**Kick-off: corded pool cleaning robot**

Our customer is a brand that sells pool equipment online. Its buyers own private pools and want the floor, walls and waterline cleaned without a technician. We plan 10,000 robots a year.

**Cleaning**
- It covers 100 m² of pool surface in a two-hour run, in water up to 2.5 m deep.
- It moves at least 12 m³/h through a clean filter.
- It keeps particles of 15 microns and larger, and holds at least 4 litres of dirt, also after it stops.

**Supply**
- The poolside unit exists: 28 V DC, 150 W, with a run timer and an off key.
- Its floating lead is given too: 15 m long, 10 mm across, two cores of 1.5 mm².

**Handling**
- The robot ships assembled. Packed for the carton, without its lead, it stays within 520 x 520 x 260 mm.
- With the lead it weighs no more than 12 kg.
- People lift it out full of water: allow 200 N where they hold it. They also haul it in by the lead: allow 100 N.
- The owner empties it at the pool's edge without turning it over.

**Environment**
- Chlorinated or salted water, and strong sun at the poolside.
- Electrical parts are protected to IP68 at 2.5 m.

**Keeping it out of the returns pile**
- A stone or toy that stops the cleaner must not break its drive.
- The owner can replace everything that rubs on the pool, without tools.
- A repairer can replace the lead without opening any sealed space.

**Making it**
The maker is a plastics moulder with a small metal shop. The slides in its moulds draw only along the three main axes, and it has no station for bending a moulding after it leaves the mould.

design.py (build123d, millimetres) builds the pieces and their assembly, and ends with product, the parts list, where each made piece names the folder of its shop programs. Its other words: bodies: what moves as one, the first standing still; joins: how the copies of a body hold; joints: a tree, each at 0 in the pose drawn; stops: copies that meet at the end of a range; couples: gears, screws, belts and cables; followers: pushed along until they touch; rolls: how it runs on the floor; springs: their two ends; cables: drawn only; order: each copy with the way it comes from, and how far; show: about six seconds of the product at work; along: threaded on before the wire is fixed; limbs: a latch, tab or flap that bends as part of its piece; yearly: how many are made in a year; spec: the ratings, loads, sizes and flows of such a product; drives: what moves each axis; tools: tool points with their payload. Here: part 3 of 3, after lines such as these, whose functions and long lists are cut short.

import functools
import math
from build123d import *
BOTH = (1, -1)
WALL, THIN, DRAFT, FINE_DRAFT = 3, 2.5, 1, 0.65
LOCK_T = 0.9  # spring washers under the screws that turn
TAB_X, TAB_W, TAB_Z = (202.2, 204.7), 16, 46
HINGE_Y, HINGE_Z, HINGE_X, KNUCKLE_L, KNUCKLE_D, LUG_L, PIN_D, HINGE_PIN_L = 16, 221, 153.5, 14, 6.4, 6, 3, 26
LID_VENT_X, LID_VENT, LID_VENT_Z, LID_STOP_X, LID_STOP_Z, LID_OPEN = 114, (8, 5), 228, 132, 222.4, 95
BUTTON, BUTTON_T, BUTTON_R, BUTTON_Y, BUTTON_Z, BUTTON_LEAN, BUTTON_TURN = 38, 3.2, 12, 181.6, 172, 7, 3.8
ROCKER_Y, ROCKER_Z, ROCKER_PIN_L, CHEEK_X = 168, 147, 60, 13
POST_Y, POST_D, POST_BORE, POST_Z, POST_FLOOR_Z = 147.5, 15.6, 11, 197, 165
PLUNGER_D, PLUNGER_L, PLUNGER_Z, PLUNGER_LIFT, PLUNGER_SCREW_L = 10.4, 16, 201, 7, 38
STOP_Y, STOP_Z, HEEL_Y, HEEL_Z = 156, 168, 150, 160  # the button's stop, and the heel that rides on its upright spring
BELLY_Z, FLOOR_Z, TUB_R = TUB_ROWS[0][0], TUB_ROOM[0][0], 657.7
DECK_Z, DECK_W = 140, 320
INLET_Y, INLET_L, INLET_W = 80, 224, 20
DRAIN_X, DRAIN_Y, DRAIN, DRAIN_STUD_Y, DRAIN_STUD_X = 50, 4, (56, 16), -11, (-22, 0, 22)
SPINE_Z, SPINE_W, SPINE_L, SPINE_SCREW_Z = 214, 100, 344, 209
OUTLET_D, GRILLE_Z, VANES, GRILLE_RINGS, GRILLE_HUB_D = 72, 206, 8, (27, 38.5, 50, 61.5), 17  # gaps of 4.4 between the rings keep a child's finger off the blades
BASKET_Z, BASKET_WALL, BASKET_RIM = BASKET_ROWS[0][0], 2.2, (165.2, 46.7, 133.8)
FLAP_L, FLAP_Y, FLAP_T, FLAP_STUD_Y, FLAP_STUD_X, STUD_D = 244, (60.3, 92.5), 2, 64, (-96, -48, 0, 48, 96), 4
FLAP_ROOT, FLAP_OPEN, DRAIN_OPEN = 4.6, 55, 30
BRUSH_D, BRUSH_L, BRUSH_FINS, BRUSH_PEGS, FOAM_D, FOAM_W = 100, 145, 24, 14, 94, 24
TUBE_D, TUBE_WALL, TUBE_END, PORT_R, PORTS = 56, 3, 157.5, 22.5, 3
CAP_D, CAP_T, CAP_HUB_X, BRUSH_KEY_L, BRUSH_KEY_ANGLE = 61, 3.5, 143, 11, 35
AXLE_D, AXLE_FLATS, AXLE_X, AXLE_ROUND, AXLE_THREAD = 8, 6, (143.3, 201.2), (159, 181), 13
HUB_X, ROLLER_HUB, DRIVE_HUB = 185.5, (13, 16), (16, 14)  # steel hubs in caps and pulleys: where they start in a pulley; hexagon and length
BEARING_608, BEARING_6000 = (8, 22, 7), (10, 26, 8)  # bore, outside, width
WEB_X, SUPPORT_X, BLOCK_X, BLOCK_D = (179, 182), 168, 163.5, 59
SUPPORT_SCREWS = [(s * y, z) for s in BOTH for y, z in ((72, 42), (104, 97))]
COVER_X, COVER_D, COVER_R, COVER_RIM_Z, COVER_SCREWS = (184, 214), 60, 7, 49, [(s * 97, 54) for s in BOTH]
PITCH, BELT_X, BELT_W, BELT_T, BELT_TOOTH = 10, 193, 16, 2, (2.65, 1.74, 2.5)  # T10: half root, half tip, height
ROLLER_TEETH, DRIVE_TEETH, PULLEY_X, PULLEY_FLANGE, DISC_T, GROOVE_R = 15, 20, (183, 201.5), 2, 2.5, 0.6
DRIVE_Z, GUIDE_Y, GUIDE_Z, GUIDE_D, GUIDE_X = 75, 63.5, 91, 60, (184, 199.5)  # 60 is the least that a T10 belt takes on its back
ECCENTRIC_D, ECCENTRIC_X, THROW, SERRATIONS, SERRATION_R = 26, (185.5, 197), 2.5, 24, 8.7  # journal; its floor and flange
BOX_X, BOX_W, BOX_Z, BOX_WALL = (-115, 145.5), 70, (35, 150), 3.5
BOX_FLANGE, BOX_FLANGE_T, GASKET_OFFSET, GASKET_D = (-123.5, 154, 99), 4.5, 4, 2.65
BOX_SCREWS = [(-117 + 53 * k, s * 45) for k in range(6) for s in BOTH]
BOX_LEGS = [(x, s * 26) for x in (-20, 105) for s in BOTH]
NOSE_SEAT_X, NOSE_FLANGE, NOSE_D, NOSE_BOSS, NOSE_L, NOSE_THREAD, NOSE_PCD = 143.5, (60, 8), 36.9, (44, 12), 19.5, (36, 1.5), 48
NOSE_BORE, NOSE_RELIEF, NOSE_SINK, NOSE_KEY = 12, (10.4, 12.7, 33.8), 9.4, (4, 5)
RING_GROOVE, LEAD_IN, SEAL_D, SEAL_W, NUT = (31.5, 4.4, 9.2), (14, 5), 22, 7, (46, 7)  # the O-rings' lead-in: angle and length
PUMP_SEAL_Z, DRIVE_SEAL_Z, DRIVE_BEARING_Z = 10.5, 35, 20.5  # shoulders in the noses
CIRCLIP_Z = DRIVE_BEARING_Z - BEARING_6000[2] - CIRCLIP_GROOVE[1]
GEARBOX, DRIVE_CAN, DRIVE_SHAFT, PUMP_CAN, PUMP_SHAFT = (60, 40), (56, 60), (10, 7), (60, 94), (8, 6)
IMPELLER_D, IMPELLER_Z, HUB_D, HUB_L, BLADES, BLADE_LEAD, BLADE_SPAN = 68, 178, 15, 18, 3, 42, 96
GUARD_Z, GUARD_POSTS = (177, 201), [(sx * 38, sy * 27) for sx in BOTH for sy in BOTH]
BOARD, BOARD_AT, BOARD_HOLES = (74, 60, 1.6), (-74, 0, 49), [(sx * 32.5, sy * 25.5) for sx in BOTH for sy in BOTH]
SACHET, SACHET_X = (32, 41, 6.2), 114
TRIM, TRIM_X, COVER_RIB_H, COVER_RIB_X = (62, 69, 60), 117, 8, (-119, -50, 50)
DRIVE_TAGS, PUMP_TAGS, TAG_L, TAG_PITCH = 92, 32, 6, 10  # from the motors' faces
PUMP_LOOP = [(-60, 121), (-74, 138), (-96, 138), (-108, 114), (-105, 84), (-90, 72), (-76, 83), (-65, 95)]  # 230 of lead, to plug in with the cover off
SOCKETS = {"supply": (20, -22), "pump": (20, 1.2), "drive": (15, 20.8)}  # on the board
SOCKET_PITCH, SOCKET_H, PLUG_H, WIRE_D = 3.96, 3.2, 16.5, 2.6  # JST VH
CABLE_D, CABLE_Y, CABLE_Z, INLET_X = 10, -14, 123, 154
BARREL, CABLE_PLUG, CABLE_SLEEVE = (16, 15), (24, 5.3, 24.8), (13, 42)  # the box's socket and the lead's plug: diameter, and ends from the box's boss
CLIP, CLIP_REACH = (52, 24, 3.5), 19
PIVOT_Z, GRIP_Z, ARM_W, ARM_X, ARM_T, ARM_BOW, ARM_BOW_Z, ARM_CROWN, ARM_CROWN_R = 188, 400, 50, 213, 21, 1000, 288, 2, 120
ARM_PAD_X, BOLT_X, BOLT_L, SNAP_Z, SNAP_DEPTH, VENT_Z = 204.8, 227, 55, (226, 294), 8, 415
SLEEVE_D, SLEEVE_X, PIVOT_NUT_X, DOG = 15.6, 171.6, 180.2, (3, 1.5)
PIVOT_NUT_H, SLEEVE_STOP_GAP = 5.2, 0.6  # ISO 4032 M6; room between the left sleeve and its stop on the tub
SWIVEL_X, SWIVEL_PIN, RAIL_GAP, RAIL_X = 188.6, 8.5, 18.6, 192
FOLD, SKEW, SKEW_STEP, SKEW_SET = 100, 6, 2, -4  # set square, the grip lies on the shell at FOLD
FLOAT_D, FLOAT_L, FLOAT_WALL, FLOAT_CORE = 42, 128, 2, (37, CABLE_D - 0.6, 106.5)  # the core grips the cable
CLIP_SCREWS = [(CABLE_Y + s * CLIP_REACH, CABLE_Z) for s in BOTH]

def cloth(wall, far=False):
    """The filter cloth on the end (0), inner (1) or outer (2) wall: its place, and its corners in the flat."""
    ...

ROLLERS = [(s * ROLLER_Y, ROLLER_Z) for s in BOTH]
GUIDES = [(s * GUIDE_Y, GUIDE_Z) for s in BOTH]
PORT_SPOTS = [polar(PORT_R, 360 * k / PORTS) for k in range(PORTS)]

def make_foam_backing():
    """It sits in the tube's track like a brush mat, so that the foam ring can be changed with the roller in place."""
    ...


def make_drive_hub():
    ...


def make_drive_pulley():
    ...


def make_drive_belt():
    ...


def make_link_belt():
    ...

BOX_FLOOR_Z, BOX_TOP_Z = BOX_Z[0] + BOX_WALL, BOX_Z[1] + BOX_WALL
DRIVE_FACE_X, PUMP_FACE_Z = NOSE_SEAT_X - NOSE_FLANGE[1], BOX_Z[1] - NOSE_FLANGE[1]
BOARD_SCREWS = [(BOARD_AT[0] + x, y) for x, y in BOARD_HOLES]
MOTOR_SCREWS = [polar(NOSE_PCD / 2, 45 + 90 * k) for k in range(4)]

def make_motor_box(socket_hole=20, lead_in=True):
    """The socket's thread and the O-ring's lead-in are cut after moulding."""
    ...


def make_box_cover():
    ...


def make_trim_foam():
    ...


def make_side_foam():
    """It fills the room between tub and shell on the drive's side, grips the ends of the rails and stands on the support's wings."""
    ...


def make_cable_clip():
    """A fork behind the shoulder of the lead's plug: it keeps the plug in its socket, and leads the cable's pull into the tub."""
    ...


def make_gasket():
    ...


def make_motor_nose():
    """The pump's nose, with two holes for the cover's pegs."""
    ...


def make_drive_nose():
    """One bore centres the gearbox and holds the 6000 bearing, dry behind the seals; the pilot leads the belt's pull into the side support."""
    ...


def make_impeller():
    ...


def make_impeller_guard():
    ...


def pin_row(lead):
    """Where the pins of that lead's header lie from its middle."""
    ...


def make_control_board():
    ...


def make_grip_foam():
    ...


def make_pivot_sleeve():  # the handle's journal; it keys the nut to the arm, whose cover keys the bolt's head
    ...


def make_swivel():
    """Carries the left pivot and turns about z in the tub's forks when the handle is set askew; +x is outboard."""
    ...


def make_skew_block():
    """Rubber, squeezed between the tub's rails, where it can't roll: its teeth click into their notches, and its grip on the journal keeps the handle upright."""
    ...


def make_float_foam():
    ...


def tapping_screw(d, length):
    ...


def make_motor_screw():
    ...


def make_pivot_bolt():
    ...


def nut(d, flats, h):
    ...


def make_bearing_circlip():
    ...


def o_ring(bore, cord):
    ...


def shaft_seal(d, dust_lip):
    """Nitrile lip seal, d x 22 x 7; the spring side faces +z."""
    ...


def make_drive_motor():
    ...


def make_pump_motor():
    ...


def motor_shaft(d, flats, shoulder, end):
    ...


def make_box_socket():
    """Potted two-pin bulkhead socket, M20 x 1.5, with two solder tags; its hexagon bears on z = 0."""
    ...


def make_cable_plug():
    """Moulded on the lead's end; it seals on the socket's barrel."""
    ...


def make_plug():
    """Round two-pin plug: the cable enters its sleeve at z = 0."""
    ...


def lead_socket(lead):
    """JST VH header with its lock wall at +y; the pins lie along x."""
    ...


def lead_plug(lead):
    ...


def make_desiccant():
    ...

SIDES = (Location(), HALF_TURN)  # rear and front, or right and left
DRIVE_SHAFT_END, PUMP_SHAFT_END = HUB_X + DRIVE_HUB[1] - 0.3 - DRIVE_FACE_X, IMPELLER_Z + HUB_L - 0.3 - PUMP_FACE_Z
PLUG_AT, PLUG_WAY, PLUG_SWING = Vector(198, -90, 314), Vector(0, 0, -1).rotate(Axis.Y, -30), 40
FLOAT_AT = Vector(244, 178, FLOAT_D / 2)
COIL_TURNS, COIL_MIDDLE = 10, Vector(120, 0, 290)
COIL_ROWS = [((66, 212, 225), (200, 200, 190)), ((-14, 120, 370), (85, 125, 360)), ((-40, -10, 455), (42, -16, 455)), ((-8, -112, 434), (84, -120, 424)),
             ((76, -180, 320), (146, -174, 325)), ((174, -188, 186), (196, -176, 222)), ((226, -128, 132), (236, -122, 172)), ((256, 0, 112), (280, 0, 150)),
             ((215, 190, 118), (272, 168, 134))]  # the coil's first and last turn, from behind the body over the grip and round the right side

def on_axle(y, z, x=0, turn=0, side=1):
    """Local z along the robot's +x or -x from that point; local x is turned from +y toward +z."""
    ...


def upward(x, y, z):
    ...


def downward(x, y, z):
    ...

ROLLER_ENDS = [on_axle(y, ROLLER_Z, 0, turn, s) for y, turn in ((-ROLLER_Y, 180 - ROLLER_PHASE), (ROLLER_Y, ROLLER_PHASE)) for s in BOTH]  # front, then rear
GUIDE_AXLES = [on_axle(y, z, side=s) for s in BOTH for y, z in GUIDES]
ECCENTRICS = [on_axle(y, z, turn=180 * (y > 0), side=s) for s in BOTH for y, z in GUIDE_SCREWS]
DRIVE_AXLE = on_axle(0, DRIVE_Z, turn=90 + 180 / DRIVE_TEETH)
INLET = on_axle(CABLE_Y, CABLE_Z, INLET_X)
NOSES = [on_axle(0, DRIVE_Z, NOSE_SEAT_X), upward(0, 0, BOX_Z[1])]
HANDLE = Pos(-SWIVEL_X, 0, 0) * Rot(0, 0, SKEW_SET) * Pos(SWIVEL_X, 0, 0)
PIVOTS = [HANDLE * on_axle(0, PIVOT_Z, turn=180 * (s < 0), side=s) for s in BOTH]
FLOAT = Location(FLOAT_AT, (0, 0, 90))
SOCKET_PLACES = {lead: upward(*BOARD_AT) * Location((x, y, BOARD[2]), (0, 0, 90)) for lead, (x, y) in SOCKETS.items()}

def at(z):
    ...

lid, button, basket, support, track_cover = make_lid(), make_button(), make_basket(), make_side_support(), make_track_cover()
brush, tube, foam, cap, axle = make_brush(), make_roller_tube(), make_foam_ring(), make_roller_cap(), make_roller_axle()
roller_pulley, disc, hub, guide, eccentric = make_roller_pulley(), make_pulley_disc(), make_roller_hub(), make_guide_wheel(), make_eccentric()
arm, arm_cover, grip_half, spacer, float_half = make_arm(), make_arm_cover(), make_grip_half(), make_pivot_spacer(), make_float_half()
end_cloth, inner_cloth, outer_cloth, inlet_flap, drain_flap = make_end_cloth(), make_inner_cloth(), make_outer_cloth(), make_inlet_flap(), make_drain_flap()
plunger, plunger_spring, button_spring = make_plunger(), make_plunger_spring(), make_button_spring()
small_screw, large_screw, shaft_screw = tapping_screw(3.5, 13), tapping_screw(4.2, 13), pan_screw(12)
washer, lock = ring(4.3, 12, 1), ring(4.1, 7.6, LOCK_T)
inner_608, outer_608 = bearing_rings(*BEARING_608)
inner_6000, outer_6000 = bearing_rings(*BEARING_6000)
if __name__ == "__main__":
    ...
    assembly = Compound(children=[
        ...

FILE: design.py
        *[side * upward(0, POST_Y, PLUNGER_Z - PLUNGER_L) * plunger for side in SIDES],  # Plunger
        *[side * upward(0, POST_Y, POST_FLOOR_Z) * plunger_spring for side in SIDES],  # Plunger spring
        *[side * downward(0, POST_Y, POST_FLOOR_Z - THIN - PLUNGER_LIFT) * tapping_screw(3.5, PLUNGER_SCREW_L) for side in SIDES],  # Plunger screw
        *[side * basket for side in SIDES],  # Basket
        *[side * cloth(0, far)[0] * end_cloth for side in SIDES for far in (False, True)],  # End cloth
        *[side * cloth(1)[0] * inner_cloth for side in SIDES],  # Inner cloth
        *[side * cloth(2)[0] * outer_cloth for side in SIDES],  # Outer cloth

        *[side * upward(0, FLAP_STUD_Y, BASKET_Z + BASKET_WALL) * inlet_flap for side in SIDES],  # Inlet flap
        *[Location((s * DRAIN_X, DRAIN_STUD_Y, BELLY_Z), (0, 180, 0)) * drain_flap for s in BOTH],  # Drain flap
        *[side * support for side in SIDES],  # Side support
        *[on_axle(y, z, WEB_X[1], side=s) * large_screw for s in BOTH for y, z in SUPPORT_SCREWS],  # Support screw
        *[side * track_cover for side in SIDES],  # Track cover
        *[on_axle(y, z, TAB_X[1] + THIN, side=s) * tapping_screw(4.2, 19) for s in BOTH for y, z in COVER_SCREWS],  # Cover screw
        *[end * tube for end in ROLLER_ENDS[::2]],  # Roller tube
        *[end * foam for end in ROLLER_ENDS[::2]],  # Foam ring
        *[end * make_foam_backing() for end in ROLLER_ENDS[::2]],  # Foam backing
        *[end * at(FOAM_W / 2) * brush for end in ROLLER_ENDS],  # Brush
        *[end * cap for end in ROLLER_ENDS],  # Roller cap
        *[end * Pos(x, y, TUBE_END + CAP_T) * small_screw for end in ROLLER_ENDS for x, y in PORT_SPOTS],  # Cap screw
        *[end * at(z) * hub for z in (CAP_HUB_X, HUB_X) for end in ROLLER_ENDS],  # Roller hub
        *[end * axle for end in ROLLER_ENDS],  # Roller axle
        *[end * downward(0, 0, CAP_HUB_X) * washer for end in ROLLER_ENDS],  # Axle washer
        *[end * downward(0, 0, CAP_HUB_X - 1) * lock for end in ROLLER_ENDS],  # Axle lock washer
        *[end * downward(0, 0, CAP_HUB_X - 1 - LOCK_T) * shaft_screw for end in ROLLER_ENDS],  # Axle screw
        *[end * at(WEB_X[0] - BEARING_608[2]) * inner_608 for end in ROLLER_ENDS],  # Roller bearing inner ring
        *[end * at(WEB_X[0] - BEARING_608[2]) * outer_608 for end in ROLLER_ENDS],  # Roller bearing outer ring
        *[end * roller_pulley for end in ROLLER_ENDS],  # Roller pulley
        *[end * disc for end in ROLLER_ENDS],  # Pulley disc
        *[end * at(PULLEY_X[1] + DISC_T) * washer for end in ROLLER_ENDS],  # Pulley washer
        *[end * at(PULLEY_X[1] + DISC_T + 1) * lock for end in ROLLER_ENDS],  # Pulley lock washer
        *[end * at(PULLEY_X[1] + DISC_T + 1 + LOCK_T) * shaft_screw for end in ROLLER_ENDS],  # Pulley screw
        *[place * guide for place in GUIDE_AXLES],  # Guide wheel
        *[place * eccentric for place in ECCENTRICS],  # Eccentric
        *[place * at(ECCENTRIC_X[0]) * washer for place in ECCENTRICS],  # Guide washer
        *[place * at(ECCENTRIC_X[0] + 1) * tapping_screw(4.2, 16) for place in ECCENTRICS],  # Guide screw
        on_axle(0, 0, BELT_X) * make_drive_belt(),  # Drive belt-1
        on_axle(0, 0, -BELT_X) * make_link_belt(),  # Link belt-1
        DRIVE_AXLE * make_drive_pulley(),  # Drive pulley-1
        DRIVE_AXLE * at(HUB_X) * make_drive_hub(),  # Drive hub-1
        DRIVE_AXLE * at(HUB_X + DRIVE_HUB[1]) * washer,  # Shaft washer-1
        DRIVE_AXLE * at(HUB_X + DRIVE_HUB[1] + 1) * lock,  # Shaft lock washer-1
        DRIVE_AXLE * at(HUB_X + DRIVE_HUB[1] + 1 + LOCK_T) * shaft_screw,  # Shaft screw-1
        NOSES[0] * at(DRIVE_BEARING_Z - BEARING_6000[2]) * inner_6000,  # Drive bearing inner ring-1
        NOSES[0] * at(DRIVE_BEARING_Z - BEARING_6000[2]) * outer_6000,  # Drive bearing outer ring-1
        NOSES[0] * at(CIRCLIP_Z) * make_bearing_circlip(),  # Bearing circlip-1
        Location() * make_motor_box(),  # Motor box-1
        *[downward(x, y, BELLY_Z) * large_screw for x, y in BOX_LEGS],  # Leg screw
        at(BOX_Z[1] - 1.025) * make_gasket(),  # Box gasket-1
        Location() * make_box_cover(),  # Box cover-1
        upward(TRIM_X, 0, BOX_TOP_Z) * make_trim_foam(),  # Trim foam-1
        Location() * make_side_foam(),  # Side foam-1
        *[upward(x, y, BOX_TOP_Z) * small_screw for x, y in BOX_SCREWS],  # Box screw
        on_axle(0, DRIVE_Z, DRIVE_FACE_X) * make_drive_motor(),  # Drive motor-1
        DRIVE_AXLE * at(DRIVE_FACE_X) * motor_shaft(*DRIVE_SHAFT, HUB_X - DRIVE_FACE_X, DRIVE_SHAFT_END),  # Drive shaft-1
        at(PUMP_FACE_Z) * make_pump_motor(),  # Pump motor-1
        at(PUMP_FACE_Z) * motor_shaft(*PUMP_SHAFT, IMPELLER_Z - PUMP_FACE_Z, PUMP_SHAFT_END),  # Pump shaft-1
        NOSES[0] * make_drive_nose(),  # Drive nose-1
        NOSES[1] * make_motor_nose(),  # Motor nose-1
        *[place * Pos(x, y, -0.2) * make_motor_screw() for place in NOSES for x, y in MOTOR_SCREWS],  # Motor screw
        *[place * at(sum(RING_GROOVE[1:]) / 2) * o_ring(RING_GROOVE[0], 3.55) for place in NOSES],  # Nose O-ring
        *[place * at(NOSE_BOSS[1]) * nut(NOSE_THREAD[0], *NUT) for place in NOSES],  # Nose nut
        *[NOSES[0] * at(DRIVE_SEAL_Z - k * SEAL_W) * shaft_seal(DRIVE_SHAFT[0], True) for k in (1, 2)],  # Drive seal
        *[NOSES[1] * at(PUMP_SEAL_Z - k * SEAL_W) * shaft_seal(PUMP_SHAFT[0], False) for k in (1, 2)],  # Pump seal
        at(IMPELLER_Z) * make_impeller(),  # Impeller-1
        at(IMPELLER_Z + HUB_L) * washer,  # Shaft washer-2
        at(IMPELLER_Z + HUB_L + 1) * lock,  # Shaft lock washer-2
        at(IMPELLER_Z + HUB_L + 1 + LOCK_T) * shaft_screw,  # Shaft screw-2
        Location() * make_impeller_guard(),  # Impeller guard-1
        *[upward(x, y, GUARD_Z[0] + THIN) * small_screw for x, y in GUARD_POSTS],  # Guard screw
        upward(*BOARD_AT) * make_control_board(),  # Control board-1
        *[upward(x, y, BOARD_AT[2] + BOARD[2]) * tapping_screw(2.9, 9.5) for x, y in BOARD_SCREWS],  # Board screw
        SOCKET_PLACES["supply"] * lead_socket("supply"),  # Lead socket-1
        SOCKET_PLACES["supply"] * lead_plug("supply"),  # Lead plug-1
        SOCKET_PLACES["pump"] * lead_socket("pump"),  # Pump lead socket-1
        SOCKET_PLACES["pump"] * lead_plug("pump"),  # Pump lead plug-1
        SOCKET_PLACES["drive"] * lead_socket("drive"),  # Drive lead socket-1
        SOCKET_PLACES["drive"] * lead_plug("drive"),  # Drive lead plug-1
        upward(SACHET_X, 0, BOX_FLOOR_Z) * make_desiccant(),  # Desiccant-1
        INLET * make_box_socket(),  # Box socket-1
        INLET * at(1) * o_ring(20, GASKET_D),  # Socket O-ring-1
        INLET * make_cable_plug(),  # Cable plug-1
        Location() * make_cable_clip(),  # Cable clip-1
        *[on_axle(y, z, WEB_X[0] + CLIP[2]) * large_screw for y, z in CLIP_SCREWS],  # Clip screw
        *[HANDLE * side * arm for side in SIDES],  # Arm
        *[HANDLE * side * arm_cover for side in SIDES],  # Arm cover
        *[HANDLE * side * grip_half for side in SIDES],  # Grip half
        HANDLE * make_grip_foam(),  # Grip foam-1
        *[place * make_pivot_sleeve() for place in PIVOTS],  # Pivot sleeve
        *[place * spacer for place in PIVOTS],  # Pivot spacer
        *[place * at(BOLT_X) * make_pivot_bolt() for place in PIVOTS],  # Pivot bolt
        *[place * downward(0, 0, PIVOT_NUT_X) * Rot(0, 0, 90) * nut(6, 10, PIVOT_NUT_H) for place in PIVOTS],  # Pivot nut
        PIVOTS[0] * make_skew_block(),  # Skew block-1
        HANDLE * Location((-SWIVEL_X, 0, PIVOT_Z), (0, 0, 180)) * make_swivel(),  # Swivel-1
        *[FLOAT * Rot(turn, 0, 0) * float_half for turn in (0, 180)],  # Float half
        FLOAT * Rot(0, 90, 0) * make_float_foam(),  # Float foam-1
        Plane(PLUG_AT, x_dir=(0, 1, 0), z_dir=PLUG_WAY).location * make_plug(),  # Plug-1
    ])


# ---------------------------------------------------------------- product

BLUE, GREY, BLACK, WHITE, STEEL = "#2686d4 plastic", "#6a6d66 plastic", "black plastic", "white plastic", "stainless steel"
CLOTH_FINISH = "clear #c9ccd0 fabric"
X, Y, Z = [1, 0, 0], [0, 1, 0], [0, 0, 1]
RIGHT, LEFT, FRONT, ABOVE, BELOW = X, [-1, 0, 0], [0, -1, 0], Z, [0, 0, -1]
ENDS = [("rear", 1, 1), ("front", 2, -1)]  # name, copy number, side
FLAP_LEAF = [[-FLAP_L, FLAP_ROOT, -1], [FLAP_L, 40, 5]]  # what the water lifts of each flap
ROLLER_NAMES = ("front roller", "rear roller")
LEAD_NAMES = {"supply": "Lead", "pump": "Pump lead", "drive": "Drive lead"}
GUIDE_NAMES = ("right rear guide", "right front guide", "left rear guide", "left front guide")
DRIVE_MOTOR = "DC planetary gear motor 24 V 25 W, 125:1, 24 rpm, 5.6 N m, 60 mm square gearbox, 10 mm polished stainless shaft"
PUMP_MOTOR = "DC motor 24 V 80 W, 2900 rpm, 0.25 N m, 60 mm can, 8 mm polished stainless shaft"
ROLLER_BEARING = "ball bearing 608-2RS, 8 x 22 x 7, hardened stainless, rubber contact seals, filled with waterproof grease"
SEAL_KIND = "nbr, for 0.5 bar, stainless A4 spring"  # the room between each pair is packed with silicone grease
WASHER = {"bought": "large or penny washer ISO7093 M4, 12 x 1, stainless A4", "material": "stainless steel 316", "finish": STEEL, "grams": 0.77}
LOCK_WASHER = {"bought": "spring lock washer M4, DIN 127 B, 4.1 x 7.6 x 0.9, stainless A4", "material": "stainless steel 316", "finish": STEEL, "grams": 0.19}


def made(name, material, finish, **more):
    return {name: {"folder": name.lower().replace(" ", "_"), "material": material, "finish": finish, **more}}


def stainless(size, *names):
    return {name: {"bought": size, "material": "stainless steel 316", "finish": STEEL} for name in names}


def bought(name, what, material, finish, grams, **more):
    return {name: {"bought": what, "material": material, "finish": finish, "grams": grams, **more}}


def thread(male, d, pitch, start, end):
    return {"male": male, "d": d, "pitch": pitch, "from": list(start), "to": list(end)}


def tapped(z, depth, x=0, y=0):
    return thread(False, 4, 0.7, (x, y, z), (x, y, z + depth))


def joint(name, kind, where, axis, **more):
    return {"name": name, "type": kind, "on": "chassis", "moves": name, "at": where, "axis": axis, **more}


def stop(name, value, *pair):
    return {"joint": name, "at": value, "between": list(pair)}


def belted(follower, driver, wheel, pulley_name, belt_name, **more):
    return {"follows": follower, "drive": driver, "between": [wheel, pulley_name], "belt": belt_name, **more}


def copies(name, first, last=None):
    return [f"{name}-{k}" for k in range(first, (last or first) + 1)]


def put(names, way, travel, **more):
    return {"put": [names] if isinstance(names, str) else names, "from": way, "travel": travel, **more}


def led(names, *path, **more):
    return {"put": [names] if isinstance(names, str) else names, "path": [list(move) for move in path], **more}


def group(name, first, *steps):
    return {"group": name, "steps": [{"put": [first] if isinstance(first, str) else first}, *steps]}


def roller_body(k):
    ends = [c for name in ("Brush", "Roller cap", "Roller axle", "Axle washer", "Axle lock washer", "Axle screw", "Roller bearing inner ring", "Roller pulley",
                           "Pulley disc", "Pulley washer", "Pulley lock washer", "Pulley screw") for c in copies(name, 2 * k - 1, 2 * k)]
    hubs = copies("Roller hub", 2 * k - 1, 2 * k) + copies("Roller hub", 2 * k + 3, 2 * k + 4)
    return [f"Roller tube-{k}", f"Foam ring-{k}", f"Foam backing-{k}", *ends, *hubs, *copies("Cap screw", 2 * PORTS * (k - 1) + 1, 2 * PORTS * k)]


def basket_cloths(k):
    return [*copies("End cloth", 2 * k - 1, 2 * k), f"Inner cloth-{k}", f"Outer cloth-{k}"]


def outward(k):
    """The way from which a right (odd) or left (even) copy comes."""
    return (RIGHT, LEFT)[(k - 1) % 2]


def inward(k):
    return outward(k + 1)


def along_handle(length, across=0):
    return list(Vector(length, across).rotate(Axis.Z, SKEW_SET))


def pivot_steps(k):
    return [group(f"pivot {k}", f"Pivot sleeve-{k}", put(f"Pivot nut-{k}", ABOVE, 16), put(("Skew block-1", "Swivel-1")[k - 1], along_handle(outward(k)[0]), 16)),
            put(f"@pivot {k}", outward(k), 25)]


def motor_steps(name, k, way, carrier, *bearing):
    back = [-v for v in way]
    fitted = [put(part, back, 50) for part in (f"{name} seal-1", f"{name} seal-2", *bearing)]
    return [group(f"{name} nose", carrier, *fitted, put(f"Nose O-ring-{k}", way, 40)),
            group(f"{name} pack", [f"{name} motor-1", f"{name} shaft-1"], put(f"@{name} nose", way, 70), put(copies("Motor screw", 4 * k - 3, 4 * k), way, 45))]


def cap_steps(e):
    return [put(f"Roller cap-{e}", outward(e), 35), put(f"Roller axle-{e}", outward(e), 32), *[put(f"Axle {name}-{e}", inward(e), 16) for name in ("washer", "lock washer", "screw")]]


def roller_steps(k):
    ends = (2 * k - 1, 2 * k)
    mats = [put(f"Brush-{e}", outward(e), BRUSH_L + 5) for e in ends]  # in the works their beads slide into the track from its end
    caps = [step for e in ends for step in (put(f"@cap {e}", outward(e), 20), put(copies("Cap screw", PORTS * (e - 1) + 1, PORTS * e), outward(e), 16))]
    return [*[group(f"cap {e}", f"Roller hub-{e}", *cap_steps(e)) for e in ends],
            group(f"foam {k}", f"Foam backing-{k}", put(f"Foam ring-{k}", RIGHT, FOAM_W + 5)),
            group(ROLLER_NAMES[k - 1], f"Roller tube-{k}", put(f"@foam {k}", RIGHT, TUBE_END + FOAM_W), *mats, *caps)]


def support_steps(k):
    pressed = [put([f"Roller bearing inner ring-{e}", f"Roller bearing outer ring-{e}"], inward(k), 18) for e in (k, k + 2)]
    return [group(f"support {k}", f"Side support-{k}", *pressed),
            put(f"@support {k}", outward(k), 45), put(copies("Support screw", 4 * k - 3, 4 * k), outward(k), 25)]


def track_steps(k):
    """The eccentrics go on slack, and are turned to tension the belt before their screws are tightened."""
    way, ends, guides = outward(k), (k, k + 2), (2 * k - 1, 2 * k)
    pulleys = [(f"Roller pulley-{e}", f"Roller hub-{e + 4}") for e in ends] + [("Drive pulley-1", "Drive hub-1")] * (k == 1)
    moulded = [step for name, hub in pulleys for step in (group(f"{name} on its hub", hub, put(name, inward(k), 25)), put(f"@{name} on its hub", way, 25))]
    drive = [put(name, way, 25) for name in ("Shaft washer-1", "Shaft lock washer-1", "Shaft screw-1")] * (k == 1)
    return [*moulded, *drive, put(("Drive belt-1", "Link belt-1")[k - 1], way, 25),
            *[put([f"{name}-{e}" for e in ends], way, 16) for name in ("Pulley disc", "Pulley washer", "Pulley lock washer", "Pulley screw")],
            *[put(copies(name, *guides), way, 35) for name in ("Guide wheel", "Eccentric", "Guide washer", "Guide screw")]]


def basket_steps(k):
    return [group(f"basket {k}", basket_cloths(k), put(f"Basket-{k}", BELOW, 180), put(f"Inlet flap-{k}", ABOVE, 180)), put(f"@basket {k}", ABOVE, 185)]


def route(points, first, last):
    """A cable's points, each with the way that it runs there; first and last are the ways of its straight ends."""
    points = [Vector(p) for p in points]
    ways = [((b - a).normalized() + (c - b).normalized()).normalized() for a, b, c in zip(points, points[1:], points[2:])]
    ways = [*first, *ways[len(first) - 1:len(ways) - len(last) + 1], *last]
    return [["chassis", [round(v, 1) for v in p], [round(v, 3) for v in way]] for p, way in zip(points, ways)]


def floating_cable():
    """15 m of cable: from its plug in the motor box through the float, coiled over the grip in two layers, to the plug."""
    coil, rows = [], len(COIL_ROWS)
    for k in range(COIL_TURNS * rows + 3):
        first, last = (Vector(p) for p in COIL_ROWS[k % rows])
        point = first + (last - first) * (k // rows / (COIL_TURNS - 1))
        coil.append(point + (point - COIL_MIDDLE).normalized() * CABLE_D * (k // rows % 2))
    through_float = [FLOAT_AT + (0, s * FLOAT_L / 2, 0) for s in (-1, 1)]
    lead = route([(INLET_X + CABLE_PLUG[2] - 5, CABLE_Y, CABLE_Z), (INLET_X + CABLE_SLEEVE[1] + 4, CABLE_Y, CABLE_Z), (236, 20, 96), (243, 58, 46), *through_float], [X, X], [Y, Y])
    rest = route([through_float[1], (215, 298, 60), (130, 275, 150), *coil, (140, -84, 398), PLUG_AT, PLUG_AT + PLUG_WAY * 40], [Y], [PLUG_WAY, PLUG_WAY])
    hung = [["handle" if point[2] > GRIP_Z else body, point, way] for body, point, way in rest[1:-3]]
    return lead + hung + [["plug", *point[1:]] for point in rest[-3:]]


def leads(socket):
    """The red and the black core that end in that plug on the board."""
    cores, lane_y = [], PUMP_CAN[0] / 2 + WIRE_D / 2 + 1  # they pass between the pump motor and the box's wall
    for s, colour in zip(BOTH, ("red", "black")):
        plug = (SOCKET_PLACES[socket] * Pos(s * pin_row(socket)[0], 0, PLUG_H - 3)).position
        z, tag_y, down = CABLE_Z + 2 * s, -s * TAG_PITCH / 2, [plug + (0, 0, 25), plug]
        if socket == "supply":
            through = route([(INLET_X - 8 - TAG_L, CABLE_Y, z), (120, CABLE_Y, z), (25, -lane_y, z), (-20, -lane_y, z), *down], [LEFT] * 4, [BELOW, BELOW])
        elif socket == "drive":
            tag = (DRIVE_FACE_X - DRIVE_TAGS, tag_y, DRIVE_Z + DRIVE_CAN[0] / 2 + TAG_L)
            through = route([tag, (tag[0] - 3, tag_y + 12, z + 2), (12, lane_y, z + 4), (-20, lane_y, z + 4), *down],
                            [ABOVE, (-0.3, 0.9, 0.3), LEFT, LEFT], [BELOW, BELOW])
        else:
            tag, loop = (-PUMP_CAN[0] / 2 - TAG_L, tag_y, PUMP_FACE_Z - PUMP_TAGS), [(x, plug.Y, z) for x, z in PUMP_LOOP]
            through = route([tag, *loop, plug + (0, 0, 20), plug], [LEFT], [BELOW, BELOW])
        cores.append({"d": WIRE_D, "finish": f"{colour} rubber", "through": through})
    return cores


NOSE_SCREW = thread(True, *NOSE_THREAD, (0, 0, NOSE_L), (0, 0, NOSE_RELIEF[1]))

product = {
    "name": "Corded pool cleaning robot",
    "yearly": 10000,
    "pieces": {
        **made("Tub", "ABS", BLACK),
        **made("Shell", "ASA", BLUE),
        **made("Spine", "ASA", BLUE),
        **made("Lid", "ASA", BLUE),
        **made("Button", "ASA", BLUE),
        **made("Plunger", "acetal (POM)", BLACK),
        **made("Button spring", "stainless steel 304", STEEL),
        **made("Plunger spring", "stainless steel 304", STEEL),
        **made("Basket", "PP", WHITE),
        **made("End cloth", "fabric", CLOTH_FINISH),
        **made("Inner cloth", "fabric", CLOTH_FINISH),
        **made("Outer cloth", "fabric", CLOTH_FINISH),
        **made("Inlet flap", "rubber EPDM", "black rubber"),
        **made("Drain flap", "rubber EPDM", "black rubber"),
        **made("Side support", "ABS", BLACK),
        **made("Track cover", "ASA", GREY),
        **made("Roller tube", "PVC", "grey plastic"),
        **made("Foam ring", "foam", "white foam"),  # PVA sponge, which soaks full
        **made("Foam backing", "TPE", "black rubber"),
        **made("Brush", "TPE", "black rubber"),
        **made("Roller hub", "sintered stainless steel", STEEL),
        **made("Drive hub", "sintered stainless steel", STEEL),
        **made("Roller cap", "acetal (POM)", WHITE),
        **made("Roller axle", "stainless steel 316", STEEL, threads=[tapped(AXLE_X[0], AXLE_THREAD), tapped(AXLE_X[1], -AXLE_THREAD)]),
        **made("Roller pulley", "acetal (POM)", WHITE),
        **made("Pulley disc", "acetal (POM)", WHITE),
        **made("Drive pulley", "acetal (POM)", WHITE),
        **made("Guide wheel", "acetal (POM)", WHITE),
        **made("Eccentric", "ABS", BLACK),
        **made("Motor box", "PP-GF30", BLACK, threads=[thread(False, 20, 1.5, (INLET_X, CABLE_Y, CABLE_Z), (BOX_X[1], CABLE_Y, CABLE_Z))]),
        **made("Box cover", "PP-GF30", BLACK),
        **made("Trim foam", "foam", "white foam"),
        **made("Side foam", "foam", "black foam"),
        **made("Cable clip", "PP-GF30", BLACK),
        **made("Impeller", "PP-GF30", BLACK),
        **made("Impeller guard", "ABS", BLACK),
        **made("Motor nose", "aluminium 6061-T6", "grey anodised aluminium", threads=[NOSE_SCREW]),
        **made("Drive nose", "aluminium 6061-T6", "grey anodised aluminium", threads=[NOSE_SCREW]),
        **made("Control board", "FR4", "green"),
        **made("Arm", "ASA", BLUE),
        **made("Arm cover", "ASA", BLUE),
        **made("Grip half", "ASA", GREY),
        **made("Grip foam", "foam", "white foam"),
        **made("Pivot sleeve", "acetal (POM)", BLACK),
        **made("Pivot spacer", "acetal (POM)", BLUE),
        **made("Swivel", "acetal (POM)", BLACK),
        **made("Skew block", "rubber EPDM", "black rubber"),
        **made("Float half", "ASA", "#dfe6f0 plastic"),
        **made("Float foam", "foam", "white foam"),
        **stainless("TAPPING 3.5x13", "Spine screw", "Cap screw", "Box screw", "Guard screw"),
        **stainless("TAPPING 4.2x13", "Support screw", "Clip screw", "Leg screw"),
        **stainless("TAPPING 4.2x16", "Guide screw"),
        **stainless("TAPPING 4.2x19", "Cover screw"),
        **stainless(f"TAPPING 3.5x{PLUNGER_SCREW_L}", "Plunger screw"),
        **stainless("TAPPING 2.9x9.5", "Board screw"),
        **stainless("ISO7045 M4x12", "Axle screw", "Pulley screw", "Shaft screw"),
        **stainless("ISO10642 M4x16", "Motor screw"),
        **stainless(f"ISO4017 M6x{BOLT_L}", "Pivot bolt"),  # A4-80, which yields at 600 MPa: class 70 is too weak for a lift at one end of the grip
        **stainless("ISO4032 M6", "Pivot nut"),  # the bolt is tightened to 1 N m, and locked by the hexagon in the arm's cover
        **bought("Hinge pin", f"grooved pin {PIN_D} x {HINGE_PIN_L}, centre grooved, ISO 8742, stainless A4", "stainless steel 316", STEEL, 1.4),
        **stainless(f"ISO2338 {PIN_D}x{ROCKER_PIN_L}", "Button pin"),
        **bought("Roller bearing inner ring", ROLLER_BEARING, "stainless steel 420", STEEL, 4),
        **bought("Roller bearing outer ring", ROLLER_BEARING, "stainless steel 420", STEEL, 8),
        **{f"Drive bearing {name} ring": {"bought": "BEARING 6000"} for name in ("inner", "outer")},
        **bought("Bearing circlip", "bore circlip DIN 472 26 x 1.2, groove 27.2 x 1.3", "spring steel", "blackened spring steel", 1.6),
        **{f"{name} washer": WASHER for name in ("Axle", "Pulley", "Guide", "Shaft")},
        **{f"{name} lock washer": LOCK_WASHER for name in ("Axle", "Pulley", "Shaft")},
        "Nose O-ring": {"bought": "ORING 31.5x3.55", "material": "rubber NBR"},
        "Socket O-ring": {"bought": "ORING 20x2.65", "material": "rubber NBR"},
        **bought("Box gasket", "O-ring 212 x 2.65, NBR", "rubber NBR", "black rubber", 4.5),
        **bought("Drive seal", f"rotary shaft seal 10 x 22 x 7, type AS, {SEAL_KIND}", "rubber", "black rubber", 4.6),
        **bought("Pump seal", f"rotary shaft seal 8 x 22 x 7, type A, {SEAL_KIND}", "rubber", "black rubber", 4.9),
        # The belts are polyurethane with aramid cords
        **bought("Drive belt", "timing belt T10, 16 wide, endless, 820 long, 82 teeth", "rubber", "#c9bd45 rubber", 64, flexible=True),
        **bought("Link belt", "timing belt T10, 16 wide, endless, 780 long, 78 teeth", "rubber", "#c9bd45 rubber", 61, flexible=True),
        **bought("Drive motor", DRIVE_MOTOR, "steel", "zinc steel", 1250, threads=[tapped(0, -10, x, y) for x, y in MOTOR_SCREWS]),
        **bought("Drive shaft", DRIVE_MOTOR, "stainless steel 316", STEEL, 50, threads=[tapped(DRIVE_SHAFT_END, -13)]),
        **bought("Pump motor", PUMP_MOTOR, "steel", "zinc steel", 1100, threads=[tapped(0, -10, x, y) for x, y in MOTOR_SCREWS]),
        **bought("Pump shaft", PUMP_MOTOR, "stainless steel 316", STEEL, 30, threads=[tapped(PUMP_SHAFT_END, -13)]),
        **bought("Nose nut", "thin panel nut M36x1.5, hexagon 46, 7 thick, glass-filled polypropylene", "PP-GF30", BLACK, 6.4,
                 threads=[thread(False, *NOSE_THREAD, (0, 0, 0), (0, 0, NUT[1]))]),
        **bought("Box socket", "2-pin bulkhead socket M20 x 1.5 with O-ring seat, potted, keyed, 10 A, IP68", "PBT-GF30", BLACK, 14,
                 threads=[thread(True, 20, 1.5, (0, 0, 0), (0, 0, -8))]),
        **bought("Cable plug", "2-pin push-in plug, 10 A, IP68, moulded on the 15 m floating lead as its cord grip", "PVC", BLACK, 14),
        **bought("Lead socket", "JST VH header B2P-VH, 2 pins, 10 A", "pa66", WHITE, 0.6),
        **bought("Lead plug", "JST VH plug VHR-2N with crimp contacts, 10 A", "pa66", WHITE, 0.8),
        **bought("Pump lead socket", "JST VH header B3P-VH, 3 pins, 10 A", "pa66", WHITE, 0.9),
        **bought("Pump lead plug", "JST VH plug VHR-3N with two crimp contacts, 10 A", "pa66", WHITE, 1),
        **bought("Drive lead socket", "JST VH header B4P-VH, 4 pins, 10 A", "pa66", WHITE, 1.2),
        **bought("Drive lead plug", "JST VH plug VHR-4N with two crimp contacts, 10 A", "pa66", WHITE, 1.2),
        **bought("Desiccant", "silica gel sachet 5 g", "card", "white", 6),
        **bought("Plug", "round 2-pin cable plug with coupling ring and sleeve, 10 A, IP67", "pa66", BLACK, 60),
    },
    "bodies": {
        "chassis": ["Tub-1"],
        "drive": ["Drive shaft-1", "Drive pulley-1", "Drive hub-1", "Shaft washer-1", "Shaft lock washer-1", "Shaft screw-1", "Drive bearing inner ring-1"],
        **{name: roller_body(k) for k, name in enumerate(ROLLER_NAMES, 1)},
        **{name: [f"Guide wheel-{k}"] for k, name in enumerate(GUIDE_NAMES, 1)},
        "impeller": ["Pump shaft-1", "Impeller-1", "Shaft washer-2", "Shaft lock washer-2", "Shaft screw-2"],
        "swivel": ["Swivel-1", "Skew block-1"],  # the two ends of the handle's axis: they swing with its skew, and stand still when it folds
        "plug": ["Plug-1"],
        "handle": ["Grip foam-1", *[c for name in ("Arm", "Arm cover", "Grip half", "Pivot sleeve", "Pivot spacer", "Pivot bolt", "Pivot nut") for c in copies(name, 1, 2)]],
        **{f"{end} lid": [f"Lid-{k}"] for end, k, _ in ENDS},
        **{f"{end} button": [f"Button-{k}"] for end, k, _ in ENDS},
        **{f"{end} plunger": [f"Plunger-{k}", f"Plunger screw-{k}"] for end, k, _ in ENDS},
        **{f"{end} basket": [f"Basket-{k}", f"Inlet flap-{k}", *basket_cloths(k)] for end, k, _ in ENDS},
    },
    "joins": [
        *[[pin, "Spine-1", "press"] for pin in copies("Hinge pin", 1, 4)],
        *[[f"Basket-{k}", c, "overmould"] for k in (1, 2) for c in basket_cloths(k)],  # polypropylene cloth in the polypropylene frame
        *[[f"Roller {name}-{e}", f"Roller hub-{e + k}", "overmould"] for name, k in (("cap", 0), ("pulley", 4)) for e in range(1, 5)],
        ["Drive pulley-1", "Drive hub-1", "overmould"],
        *[[f"Inlet flap-{k}", f"Basket-{k}", "snap"] for k in (1, 2)],
        *[[f"Drain flap-{k}", "Tub-1", "snap"] for k in (1, 2)],
        *[[f"Roller bearing outer ring-{e}", f"Side support-{2 - e % 2}", "press"] for e in range(1, 5)],
        ["Drive bearing outer ring-1", "Drive nose-1", "press"], ["Bearing circlip-1", "Drive nose-1", "snap"],
        *[[f"Brush-{e}", f"Roller tube-{(e + 1) // 2}", "press"] for e in range(1, 5)],
        *[[f"Foam ring-{k}", f"Foam backing-{k}", "overmould"] for k in (1, 2)],
        *[[f"Foam backing-{k}", f"Roller tube-{k}", "press"] for k in (1, 2)],
        *[[seal, carrier, "press"] for carrier, name in (("Drive nose-1", "Drive seal"), ("Motor nose-1", "Pump seal")) for seal in copies(name, 1, 2)],
        *[[f"{name} socket-1", "Control board-1", "solder"] for name in LEAD_NAMES.values()],
        *[[f"{name} plug-1", f"{name} socket-1", "snap"] for name in LEAD_NAMES.values()],
        ["Grip half-1", "Grip half-2", "weld"], ["Float half-1", "Float half-2", "weld"],  # ultrasonic; the energy directors are left off
        *[[f"Arm cover-{k}", f"Arm-{k}", "snap"] for k in (1, 2)],
        ["Cable plug-1", "Box socket-1", "press"],
    ],

    "joints": [
        joint("drive", "hinge", [BELT_X, 0, DRIVE_Z], X),
        *[joint(name, "hinge", [0, y, z], X) for name, (y, z) in zip(ROLLER_NAMES, ROLLERS[::-1])],
        *[joint(name, "hinge", spot, X) for name, spot in zip(GUIDE_NAMES, [[s * BELT_X, y, z] for s in BOTH for y, z in GUIDES])],
        joint("impeller", "hinge", [0, 0, IMPELLER_Z], Z),
        joint("skew", "hinge", [-SWIVEL_X, 0, PIVOT_Z], Z, moves="swivel", range=[-SKEW - SKEW_SET, SKEW - SKEW_SET], holds_by=["Skew block-1", "Tub-1"]),
        # Friction holds the handle within 30 deg of upright; further over it sinks onto the shell, and in water the grip floats it up
        joint("fold", "hinge", [-SWIVEL_X, 0, PIVOT_Z], along_handle(1), on="swivel", moves="handle", range=[-FOLD, FOLD],
              holds_by=["Skew block-1", "Pivot sleeve-1"], after={"skew": -SKEW_SET, "plug": PLUG_SWING}),
        # The plug hangs free on its cable, and the coil is taken off the grip before use
        joint("plug", "hinge", list(COIL_ROWS[2][1]), FRONT, range=[0, PLUG_SWING], slack=True),
        *[each for end, k, s in ENDS for each in (
            joint(f"{end} button", "hinge", [0, s * ROCKER_Y, ROCKER_Z], [s, 0, 0], range=[0, BUTTON_TURN]),
            joint(f"{end} lid", "hinge", [0, s * HINGE_Y, HINGE_Z], [s, 0, 0], range=[0, LID_OPEN], after={f"{end} button": BUTTON_TURN}),
            joint(f"{end} plunger", "slide", [0, s * POST_Y, PLUNGER_Z], Z, range=[0, PLUNGER_LIFT]),
            joint(f"{end} basket", "slide", [0, s * INLET_Y, BASKET_Z], Z, range=[0, 190], comes_out=True, holds_by="hand",
                  after={"skew": -SKEW_SET, f"{end} button": BUTTON_TURN, f"{end} lid": LID_OPEN}))],
    ],
    "stops": [
        stop("fold", -FOLD, "Grip half-1", "Shell-1"),
        stop("fold", FOLD, "Grip half-2", "Shell-1"),
        *[stop("skew", s * SKEW - SKEW_SET, "Pivot spacer-1", "Shell-1") for s in BOTH],
        *[each for end, k, _ in ENDS for each in (
            stop(f"{end} button", 0, f"Button-{k}", "Shell-1"),
            stop(f"{end} button", BUTTON_TURN, f"Button-{k}", "Tub-1"),
            stop(f"{end} lid", 0, f"Lid-{k}", "Shell-1"),
            stop(f"{end} lid", LID_OPEN, f"Lid-{k}", "Spine-1"),
            stop(f"{end} plunger", PLUNGER_LIFT, f"Plunger screw-{k}", "Tub-1"),
            stop(f"{end} basket", 0, f"Basket-{k}", "Tub-1"))],
    ],
    "limbs": [
        *[{"name": f"{end} flap", "of": f"Inlet flap-{k}", "box": FLAP_LEAF, "range": [0, FLAP_OPEN],
           "at": [0, s * (FLAP_STUD_Y + FLAP_ROOT), BASKET_Z + BASKET_WALL + FLAP_T / 4], "axis": [s, 0, 0]} for end, k, s in ENDS],
        *[{"name": name, "of": f"Drain flap-{k}", "box": FLAP_LEAF, "range": [0, DRAIN_OPEN],
           "at": [s * DRAIN_X, DRAIN_STUD_Y + FLAP_ROOT, BELLY_Z - FLAP_T / 4], "axis": LEFT} for name, k, s in (("right drain", 1, 1), ("left drain", 2, -1))],
    ],
    "couples": [
        *[belted(name, "drive", f"Roller pulley-{e}", "Drive pulley-1", "Drive belt-1") for name, e in zip(ROLLER_NAMES, (1, 3))],
        *[belted(GUIDE_NAMES[k - 1], "drive", f"Guide wheel-{k}", "Drive pulley-1", "Drive belt-1", crossed=True) for k in (1, 2)],
        *[belted(GUIDE_NAMES[k - 1], roller, f"Guide wheel-{k}", f"Roller pulley-{e}", "Link belt-1", crossed=True)
          for k, roller, e in ((3, "rear roller", 4), (4, "front roller", 2))],
    ],
    "followers": [{"joint": f"{end} plunger", "between": [f"Plunger-{k}", f"Lid-{k}"], "toward": 1} for end, k, _ in ENDS],
    "springs": [spring for end, k, s in ENDS for spring in (
        {"copy": f"Button spring-{k}", "from": ["chassis", [s * CHEEK_X, s * HEEL_Y, DECK_Z]], "to": [f"{end} button", [s * CHEEK_X, s * HEEL_Y, HEEL_Z]]},
        {"copy": f"Plunger spring-{k}", "from": ["chassis", [0, s * POST_Y, POST_FLOOR_Z]], "to": [f"{end} plunger", [0, s * POST_Y, PLUNGER_Z - PLUNGER_L]]})],
    "rolls": {"along": FRONT, "wheels": [[name, *copies("Brush", 2 * k - 1, 2 * k)] for k, name in enumerate(ROLLER_NAMES, 1)], "driven_by": "front roller"},
    "drives": [
        {"joint": "drive", "by": ["Drive motor-1", "Drive shaft-1"], "rated": 5.6, "peak": 6.5, "speed": 144},  # the peak is the board's current limit
        {"joint": "impeller", "by": ["Pump motor-1", "Pump shaft-1"], "rated": 0.25, "peak": 0.6, "speed": 17400},
    ],
    "tools": [{"on": f"Basket-{k}", "at": [0, s * INLET_Y, BASKET_Z + 40], "payload_kg": 1} for _, k, s in ENDS],
    # 28 V, 5.4 A rail: from the poolside supply through the plug and the floating cable (2 x 1.5 mm2) to the box's socket, J1 and the 6.3 A fuse.
    # 5 V and 3.3 V rails, 20 mA: from regulators U1 and U4, for the gate driver, the controller U2, the tilt sensor U6 and the shunt amplifier U7.
    # Drive motor, 1.3 A (limited to 1.5 A): H-bridge U3 at the 4-way socket J3. Pump motor, 4 A: MOSFET Q1 at the 3-way socket J2. Both run on 85% pulses, and each has a shunt.
    # The on/off key of the poolside supply stops both motors. There is no brake or encoder: the controller reverses on time, tilt and current.
    "cables": [{"d": CABLE_D, "finish": "#55aee8 rubber", "through": floating_cable()}, *[core for socket in SOCKETS for core in leads(socket)]],
    "order": [
        {"put": ["Tub-1"]},
        put(copies("Drain flap", 1, 2), BELOW, 10),
        *motor_steps("Drive", 1, RIGHT, "Drive nose-1", ["Drive bearing inner ring-1", "Drive bearing outer ring-1"], "Bearing circlip-1"),
        *motor_steps("Pump", 2, ABOVE, "Motor nose-1"),
        group("pump", "Box cover-1", put("@Pump pack", BELOW, 60), put("Nose nut-2", ABOVE, 40), put("Impeller-1", ABOVE, 25), put("Shaft washer-2", ABOVE, 6),
              put("Shaft lock washer-2", ABOVE, 6), put("Shaft screw-2", ABOVE, 16), put("Impeller guard-1", ABOVE, 30), put(copies("Guard screw", 1, 4), ABOVE, 35)),
        group("socket", "Box socket-1", put("Socket O-ring-1", LEFT, 18)),
        group("board", "Control board-1", put([f"{name} socket-1" for name in LEAD_NAMES.values()], ABOVE, 10)),
        group("motor unit", "Motor box-1", put("Desiccant-1", ABOVE, 120), led("@Drive pack", (-58, 0, 0), (0, 0, 120)), put("Nose nut-1", RIGHT, 55),
              put("@socket", RIGHT, 20), put("@board", ABOVE, 110), put(copies("Board screw", 1, 4), ABOVE, 115),
              put([f"{name} plug-1" for name in LEAD_NAMES.values()], ABOVE, 105), put("Box gasket-1", ABOVE, 6),
              put("@pump", ABOVE, 115), put(copies("Box screw", 1, len(BOX_SCREWS)), ABOVE, 20)),
        led("@motor unit", (-39, 0, 0), (0, 0, 210)),
        put(copies("Plunger spring", 1, 2), ABOVE, 40), put(copies("Plunger", 1, 2), ABOVE, 20), put(copies("Plunger screw", 1, 2), BELOW, 180),
        *support_steps(1), put(copies("Leg screw", 1, 4), BELOW, 16),  # the support has centred the drive nose before the legs are screwed down
        *roller_steps(1), *roller_steps(2), put(["@front roller"], LEFT, 400), put(["@rear roller"], LEFT, 400),
        *support_steps(2),
        *track_steps(1), *track_steps(2),
        *pivot_steps(1), *pivot_steps(2),
        put("Trim foam-1", ABOVE, 80), put("Side foam-1", RIGHT, 40), put(copies("Button spring", 1, 2), ABOVE, 25),
        put("Cable plug-1", RIGHT, 50), led("Cable clip-1", (35, 0, 0), (0, 0, 20)), put(copies("Clip screw", 1, 2), RIGHT, 30),
        put("Spine-1", ABOVE, 30), *basket_steps(1), *basket_steps(2),
        group("shell", "Shell-1", put(copies("Lid", 1, 2), ABOVE, 40), *[step for _, k, s in ENDS for step in (
            led(f"Button-{k}", (0, -5 * s, 0), (0, 0, -125)), led(f"Button pin-{k}", (58, 0, 0), (0, 0, -110)))]),
        put("@shell", ABOVE, 190),
        *[led(f"Hinge pin-{k}", (28 * inward(k)[0], 0, 0), (0, 0, 30)) for k in range(1, 5)],
        *[step for k in (1, 2) for step in (put(f"Spine screw-{k}", outward(k), 45), put(f"Track cover-{k}", outward(k), 35),
                                            put(copies("Cover screw", 2 * k - 1, 2 * k), outward(k), 30),
                                            put(f"Pivot spacer-{k}", along_handle(outward(k)[0]), 20))],
        group("handle", "Grip half-1", *[put(names, along_handle(0, -1), 45) for names in ("Grip foam-1", copies("Arm", 1, 2), "Grip half-2")]),
        put("@handle", ABOVE, 80),
        *[put(f"{name}-{k}", along_handle(outward(k)[0]), 65) for name in ("Pivot bolt", "Arm cover") for k in (1, 2)],
        group("float", "Float half-2", put("Float foam-1", ABOVE, 25), put("Float half-1", ABOVE, 25)), put("@float", RIGHT, 40),
        put("Plug-1", FRONT, 150),
    ],
    "show": [
        {"move": {"drive": 270, "impeller": 1440, "front flap": FLAP_OPEN, "rear flap": FLAP_OPEN}, "seconds": 1.5, "steady": True},
        {"move": {"drive": 0, "impeller": 2880}, "seconds": 1.5, "steady": True},
        {"move": {"skew": -SKEW_SET, "front flap": 0, "rear flap": 0}, "seconds": 0.5},
        {"move": {"fold": -20, "front button": BUTTON_TURN}, "seconds": 0.7},
        {"move": {"front lid": LID_OPEN}, "seconds": 0.9},
        {"move": {"front basket": 120}, "seconds": 0.9},
    ],
    "spec": {
        "grams": 10400, "volts": 28, "watts": 150, "ip": 68,
        "loads": [
            {"on": "Grip half-1", "newtons": 200, "way": ABOVE},  # lifted out of the pool, full of water
            {"on": "Cable plug-1", "newtons": 100, "way": RIGHT},  # drawn to the poolside by its cable
            {"joint": "drive", "newton_metres": 6.5},  # a roller jams
        ],
        "flows": [{"of": "water", "bar": 0.05, "in": [0, s * INLET_Y, FLOOR_Z], "out": [0, OUTLET_D / 4, SPINE_Z], "open": {f"{end} flap": FLAP_OPEN}, "bore": 12}
                  for end, _, s in ENDS],
    },
}
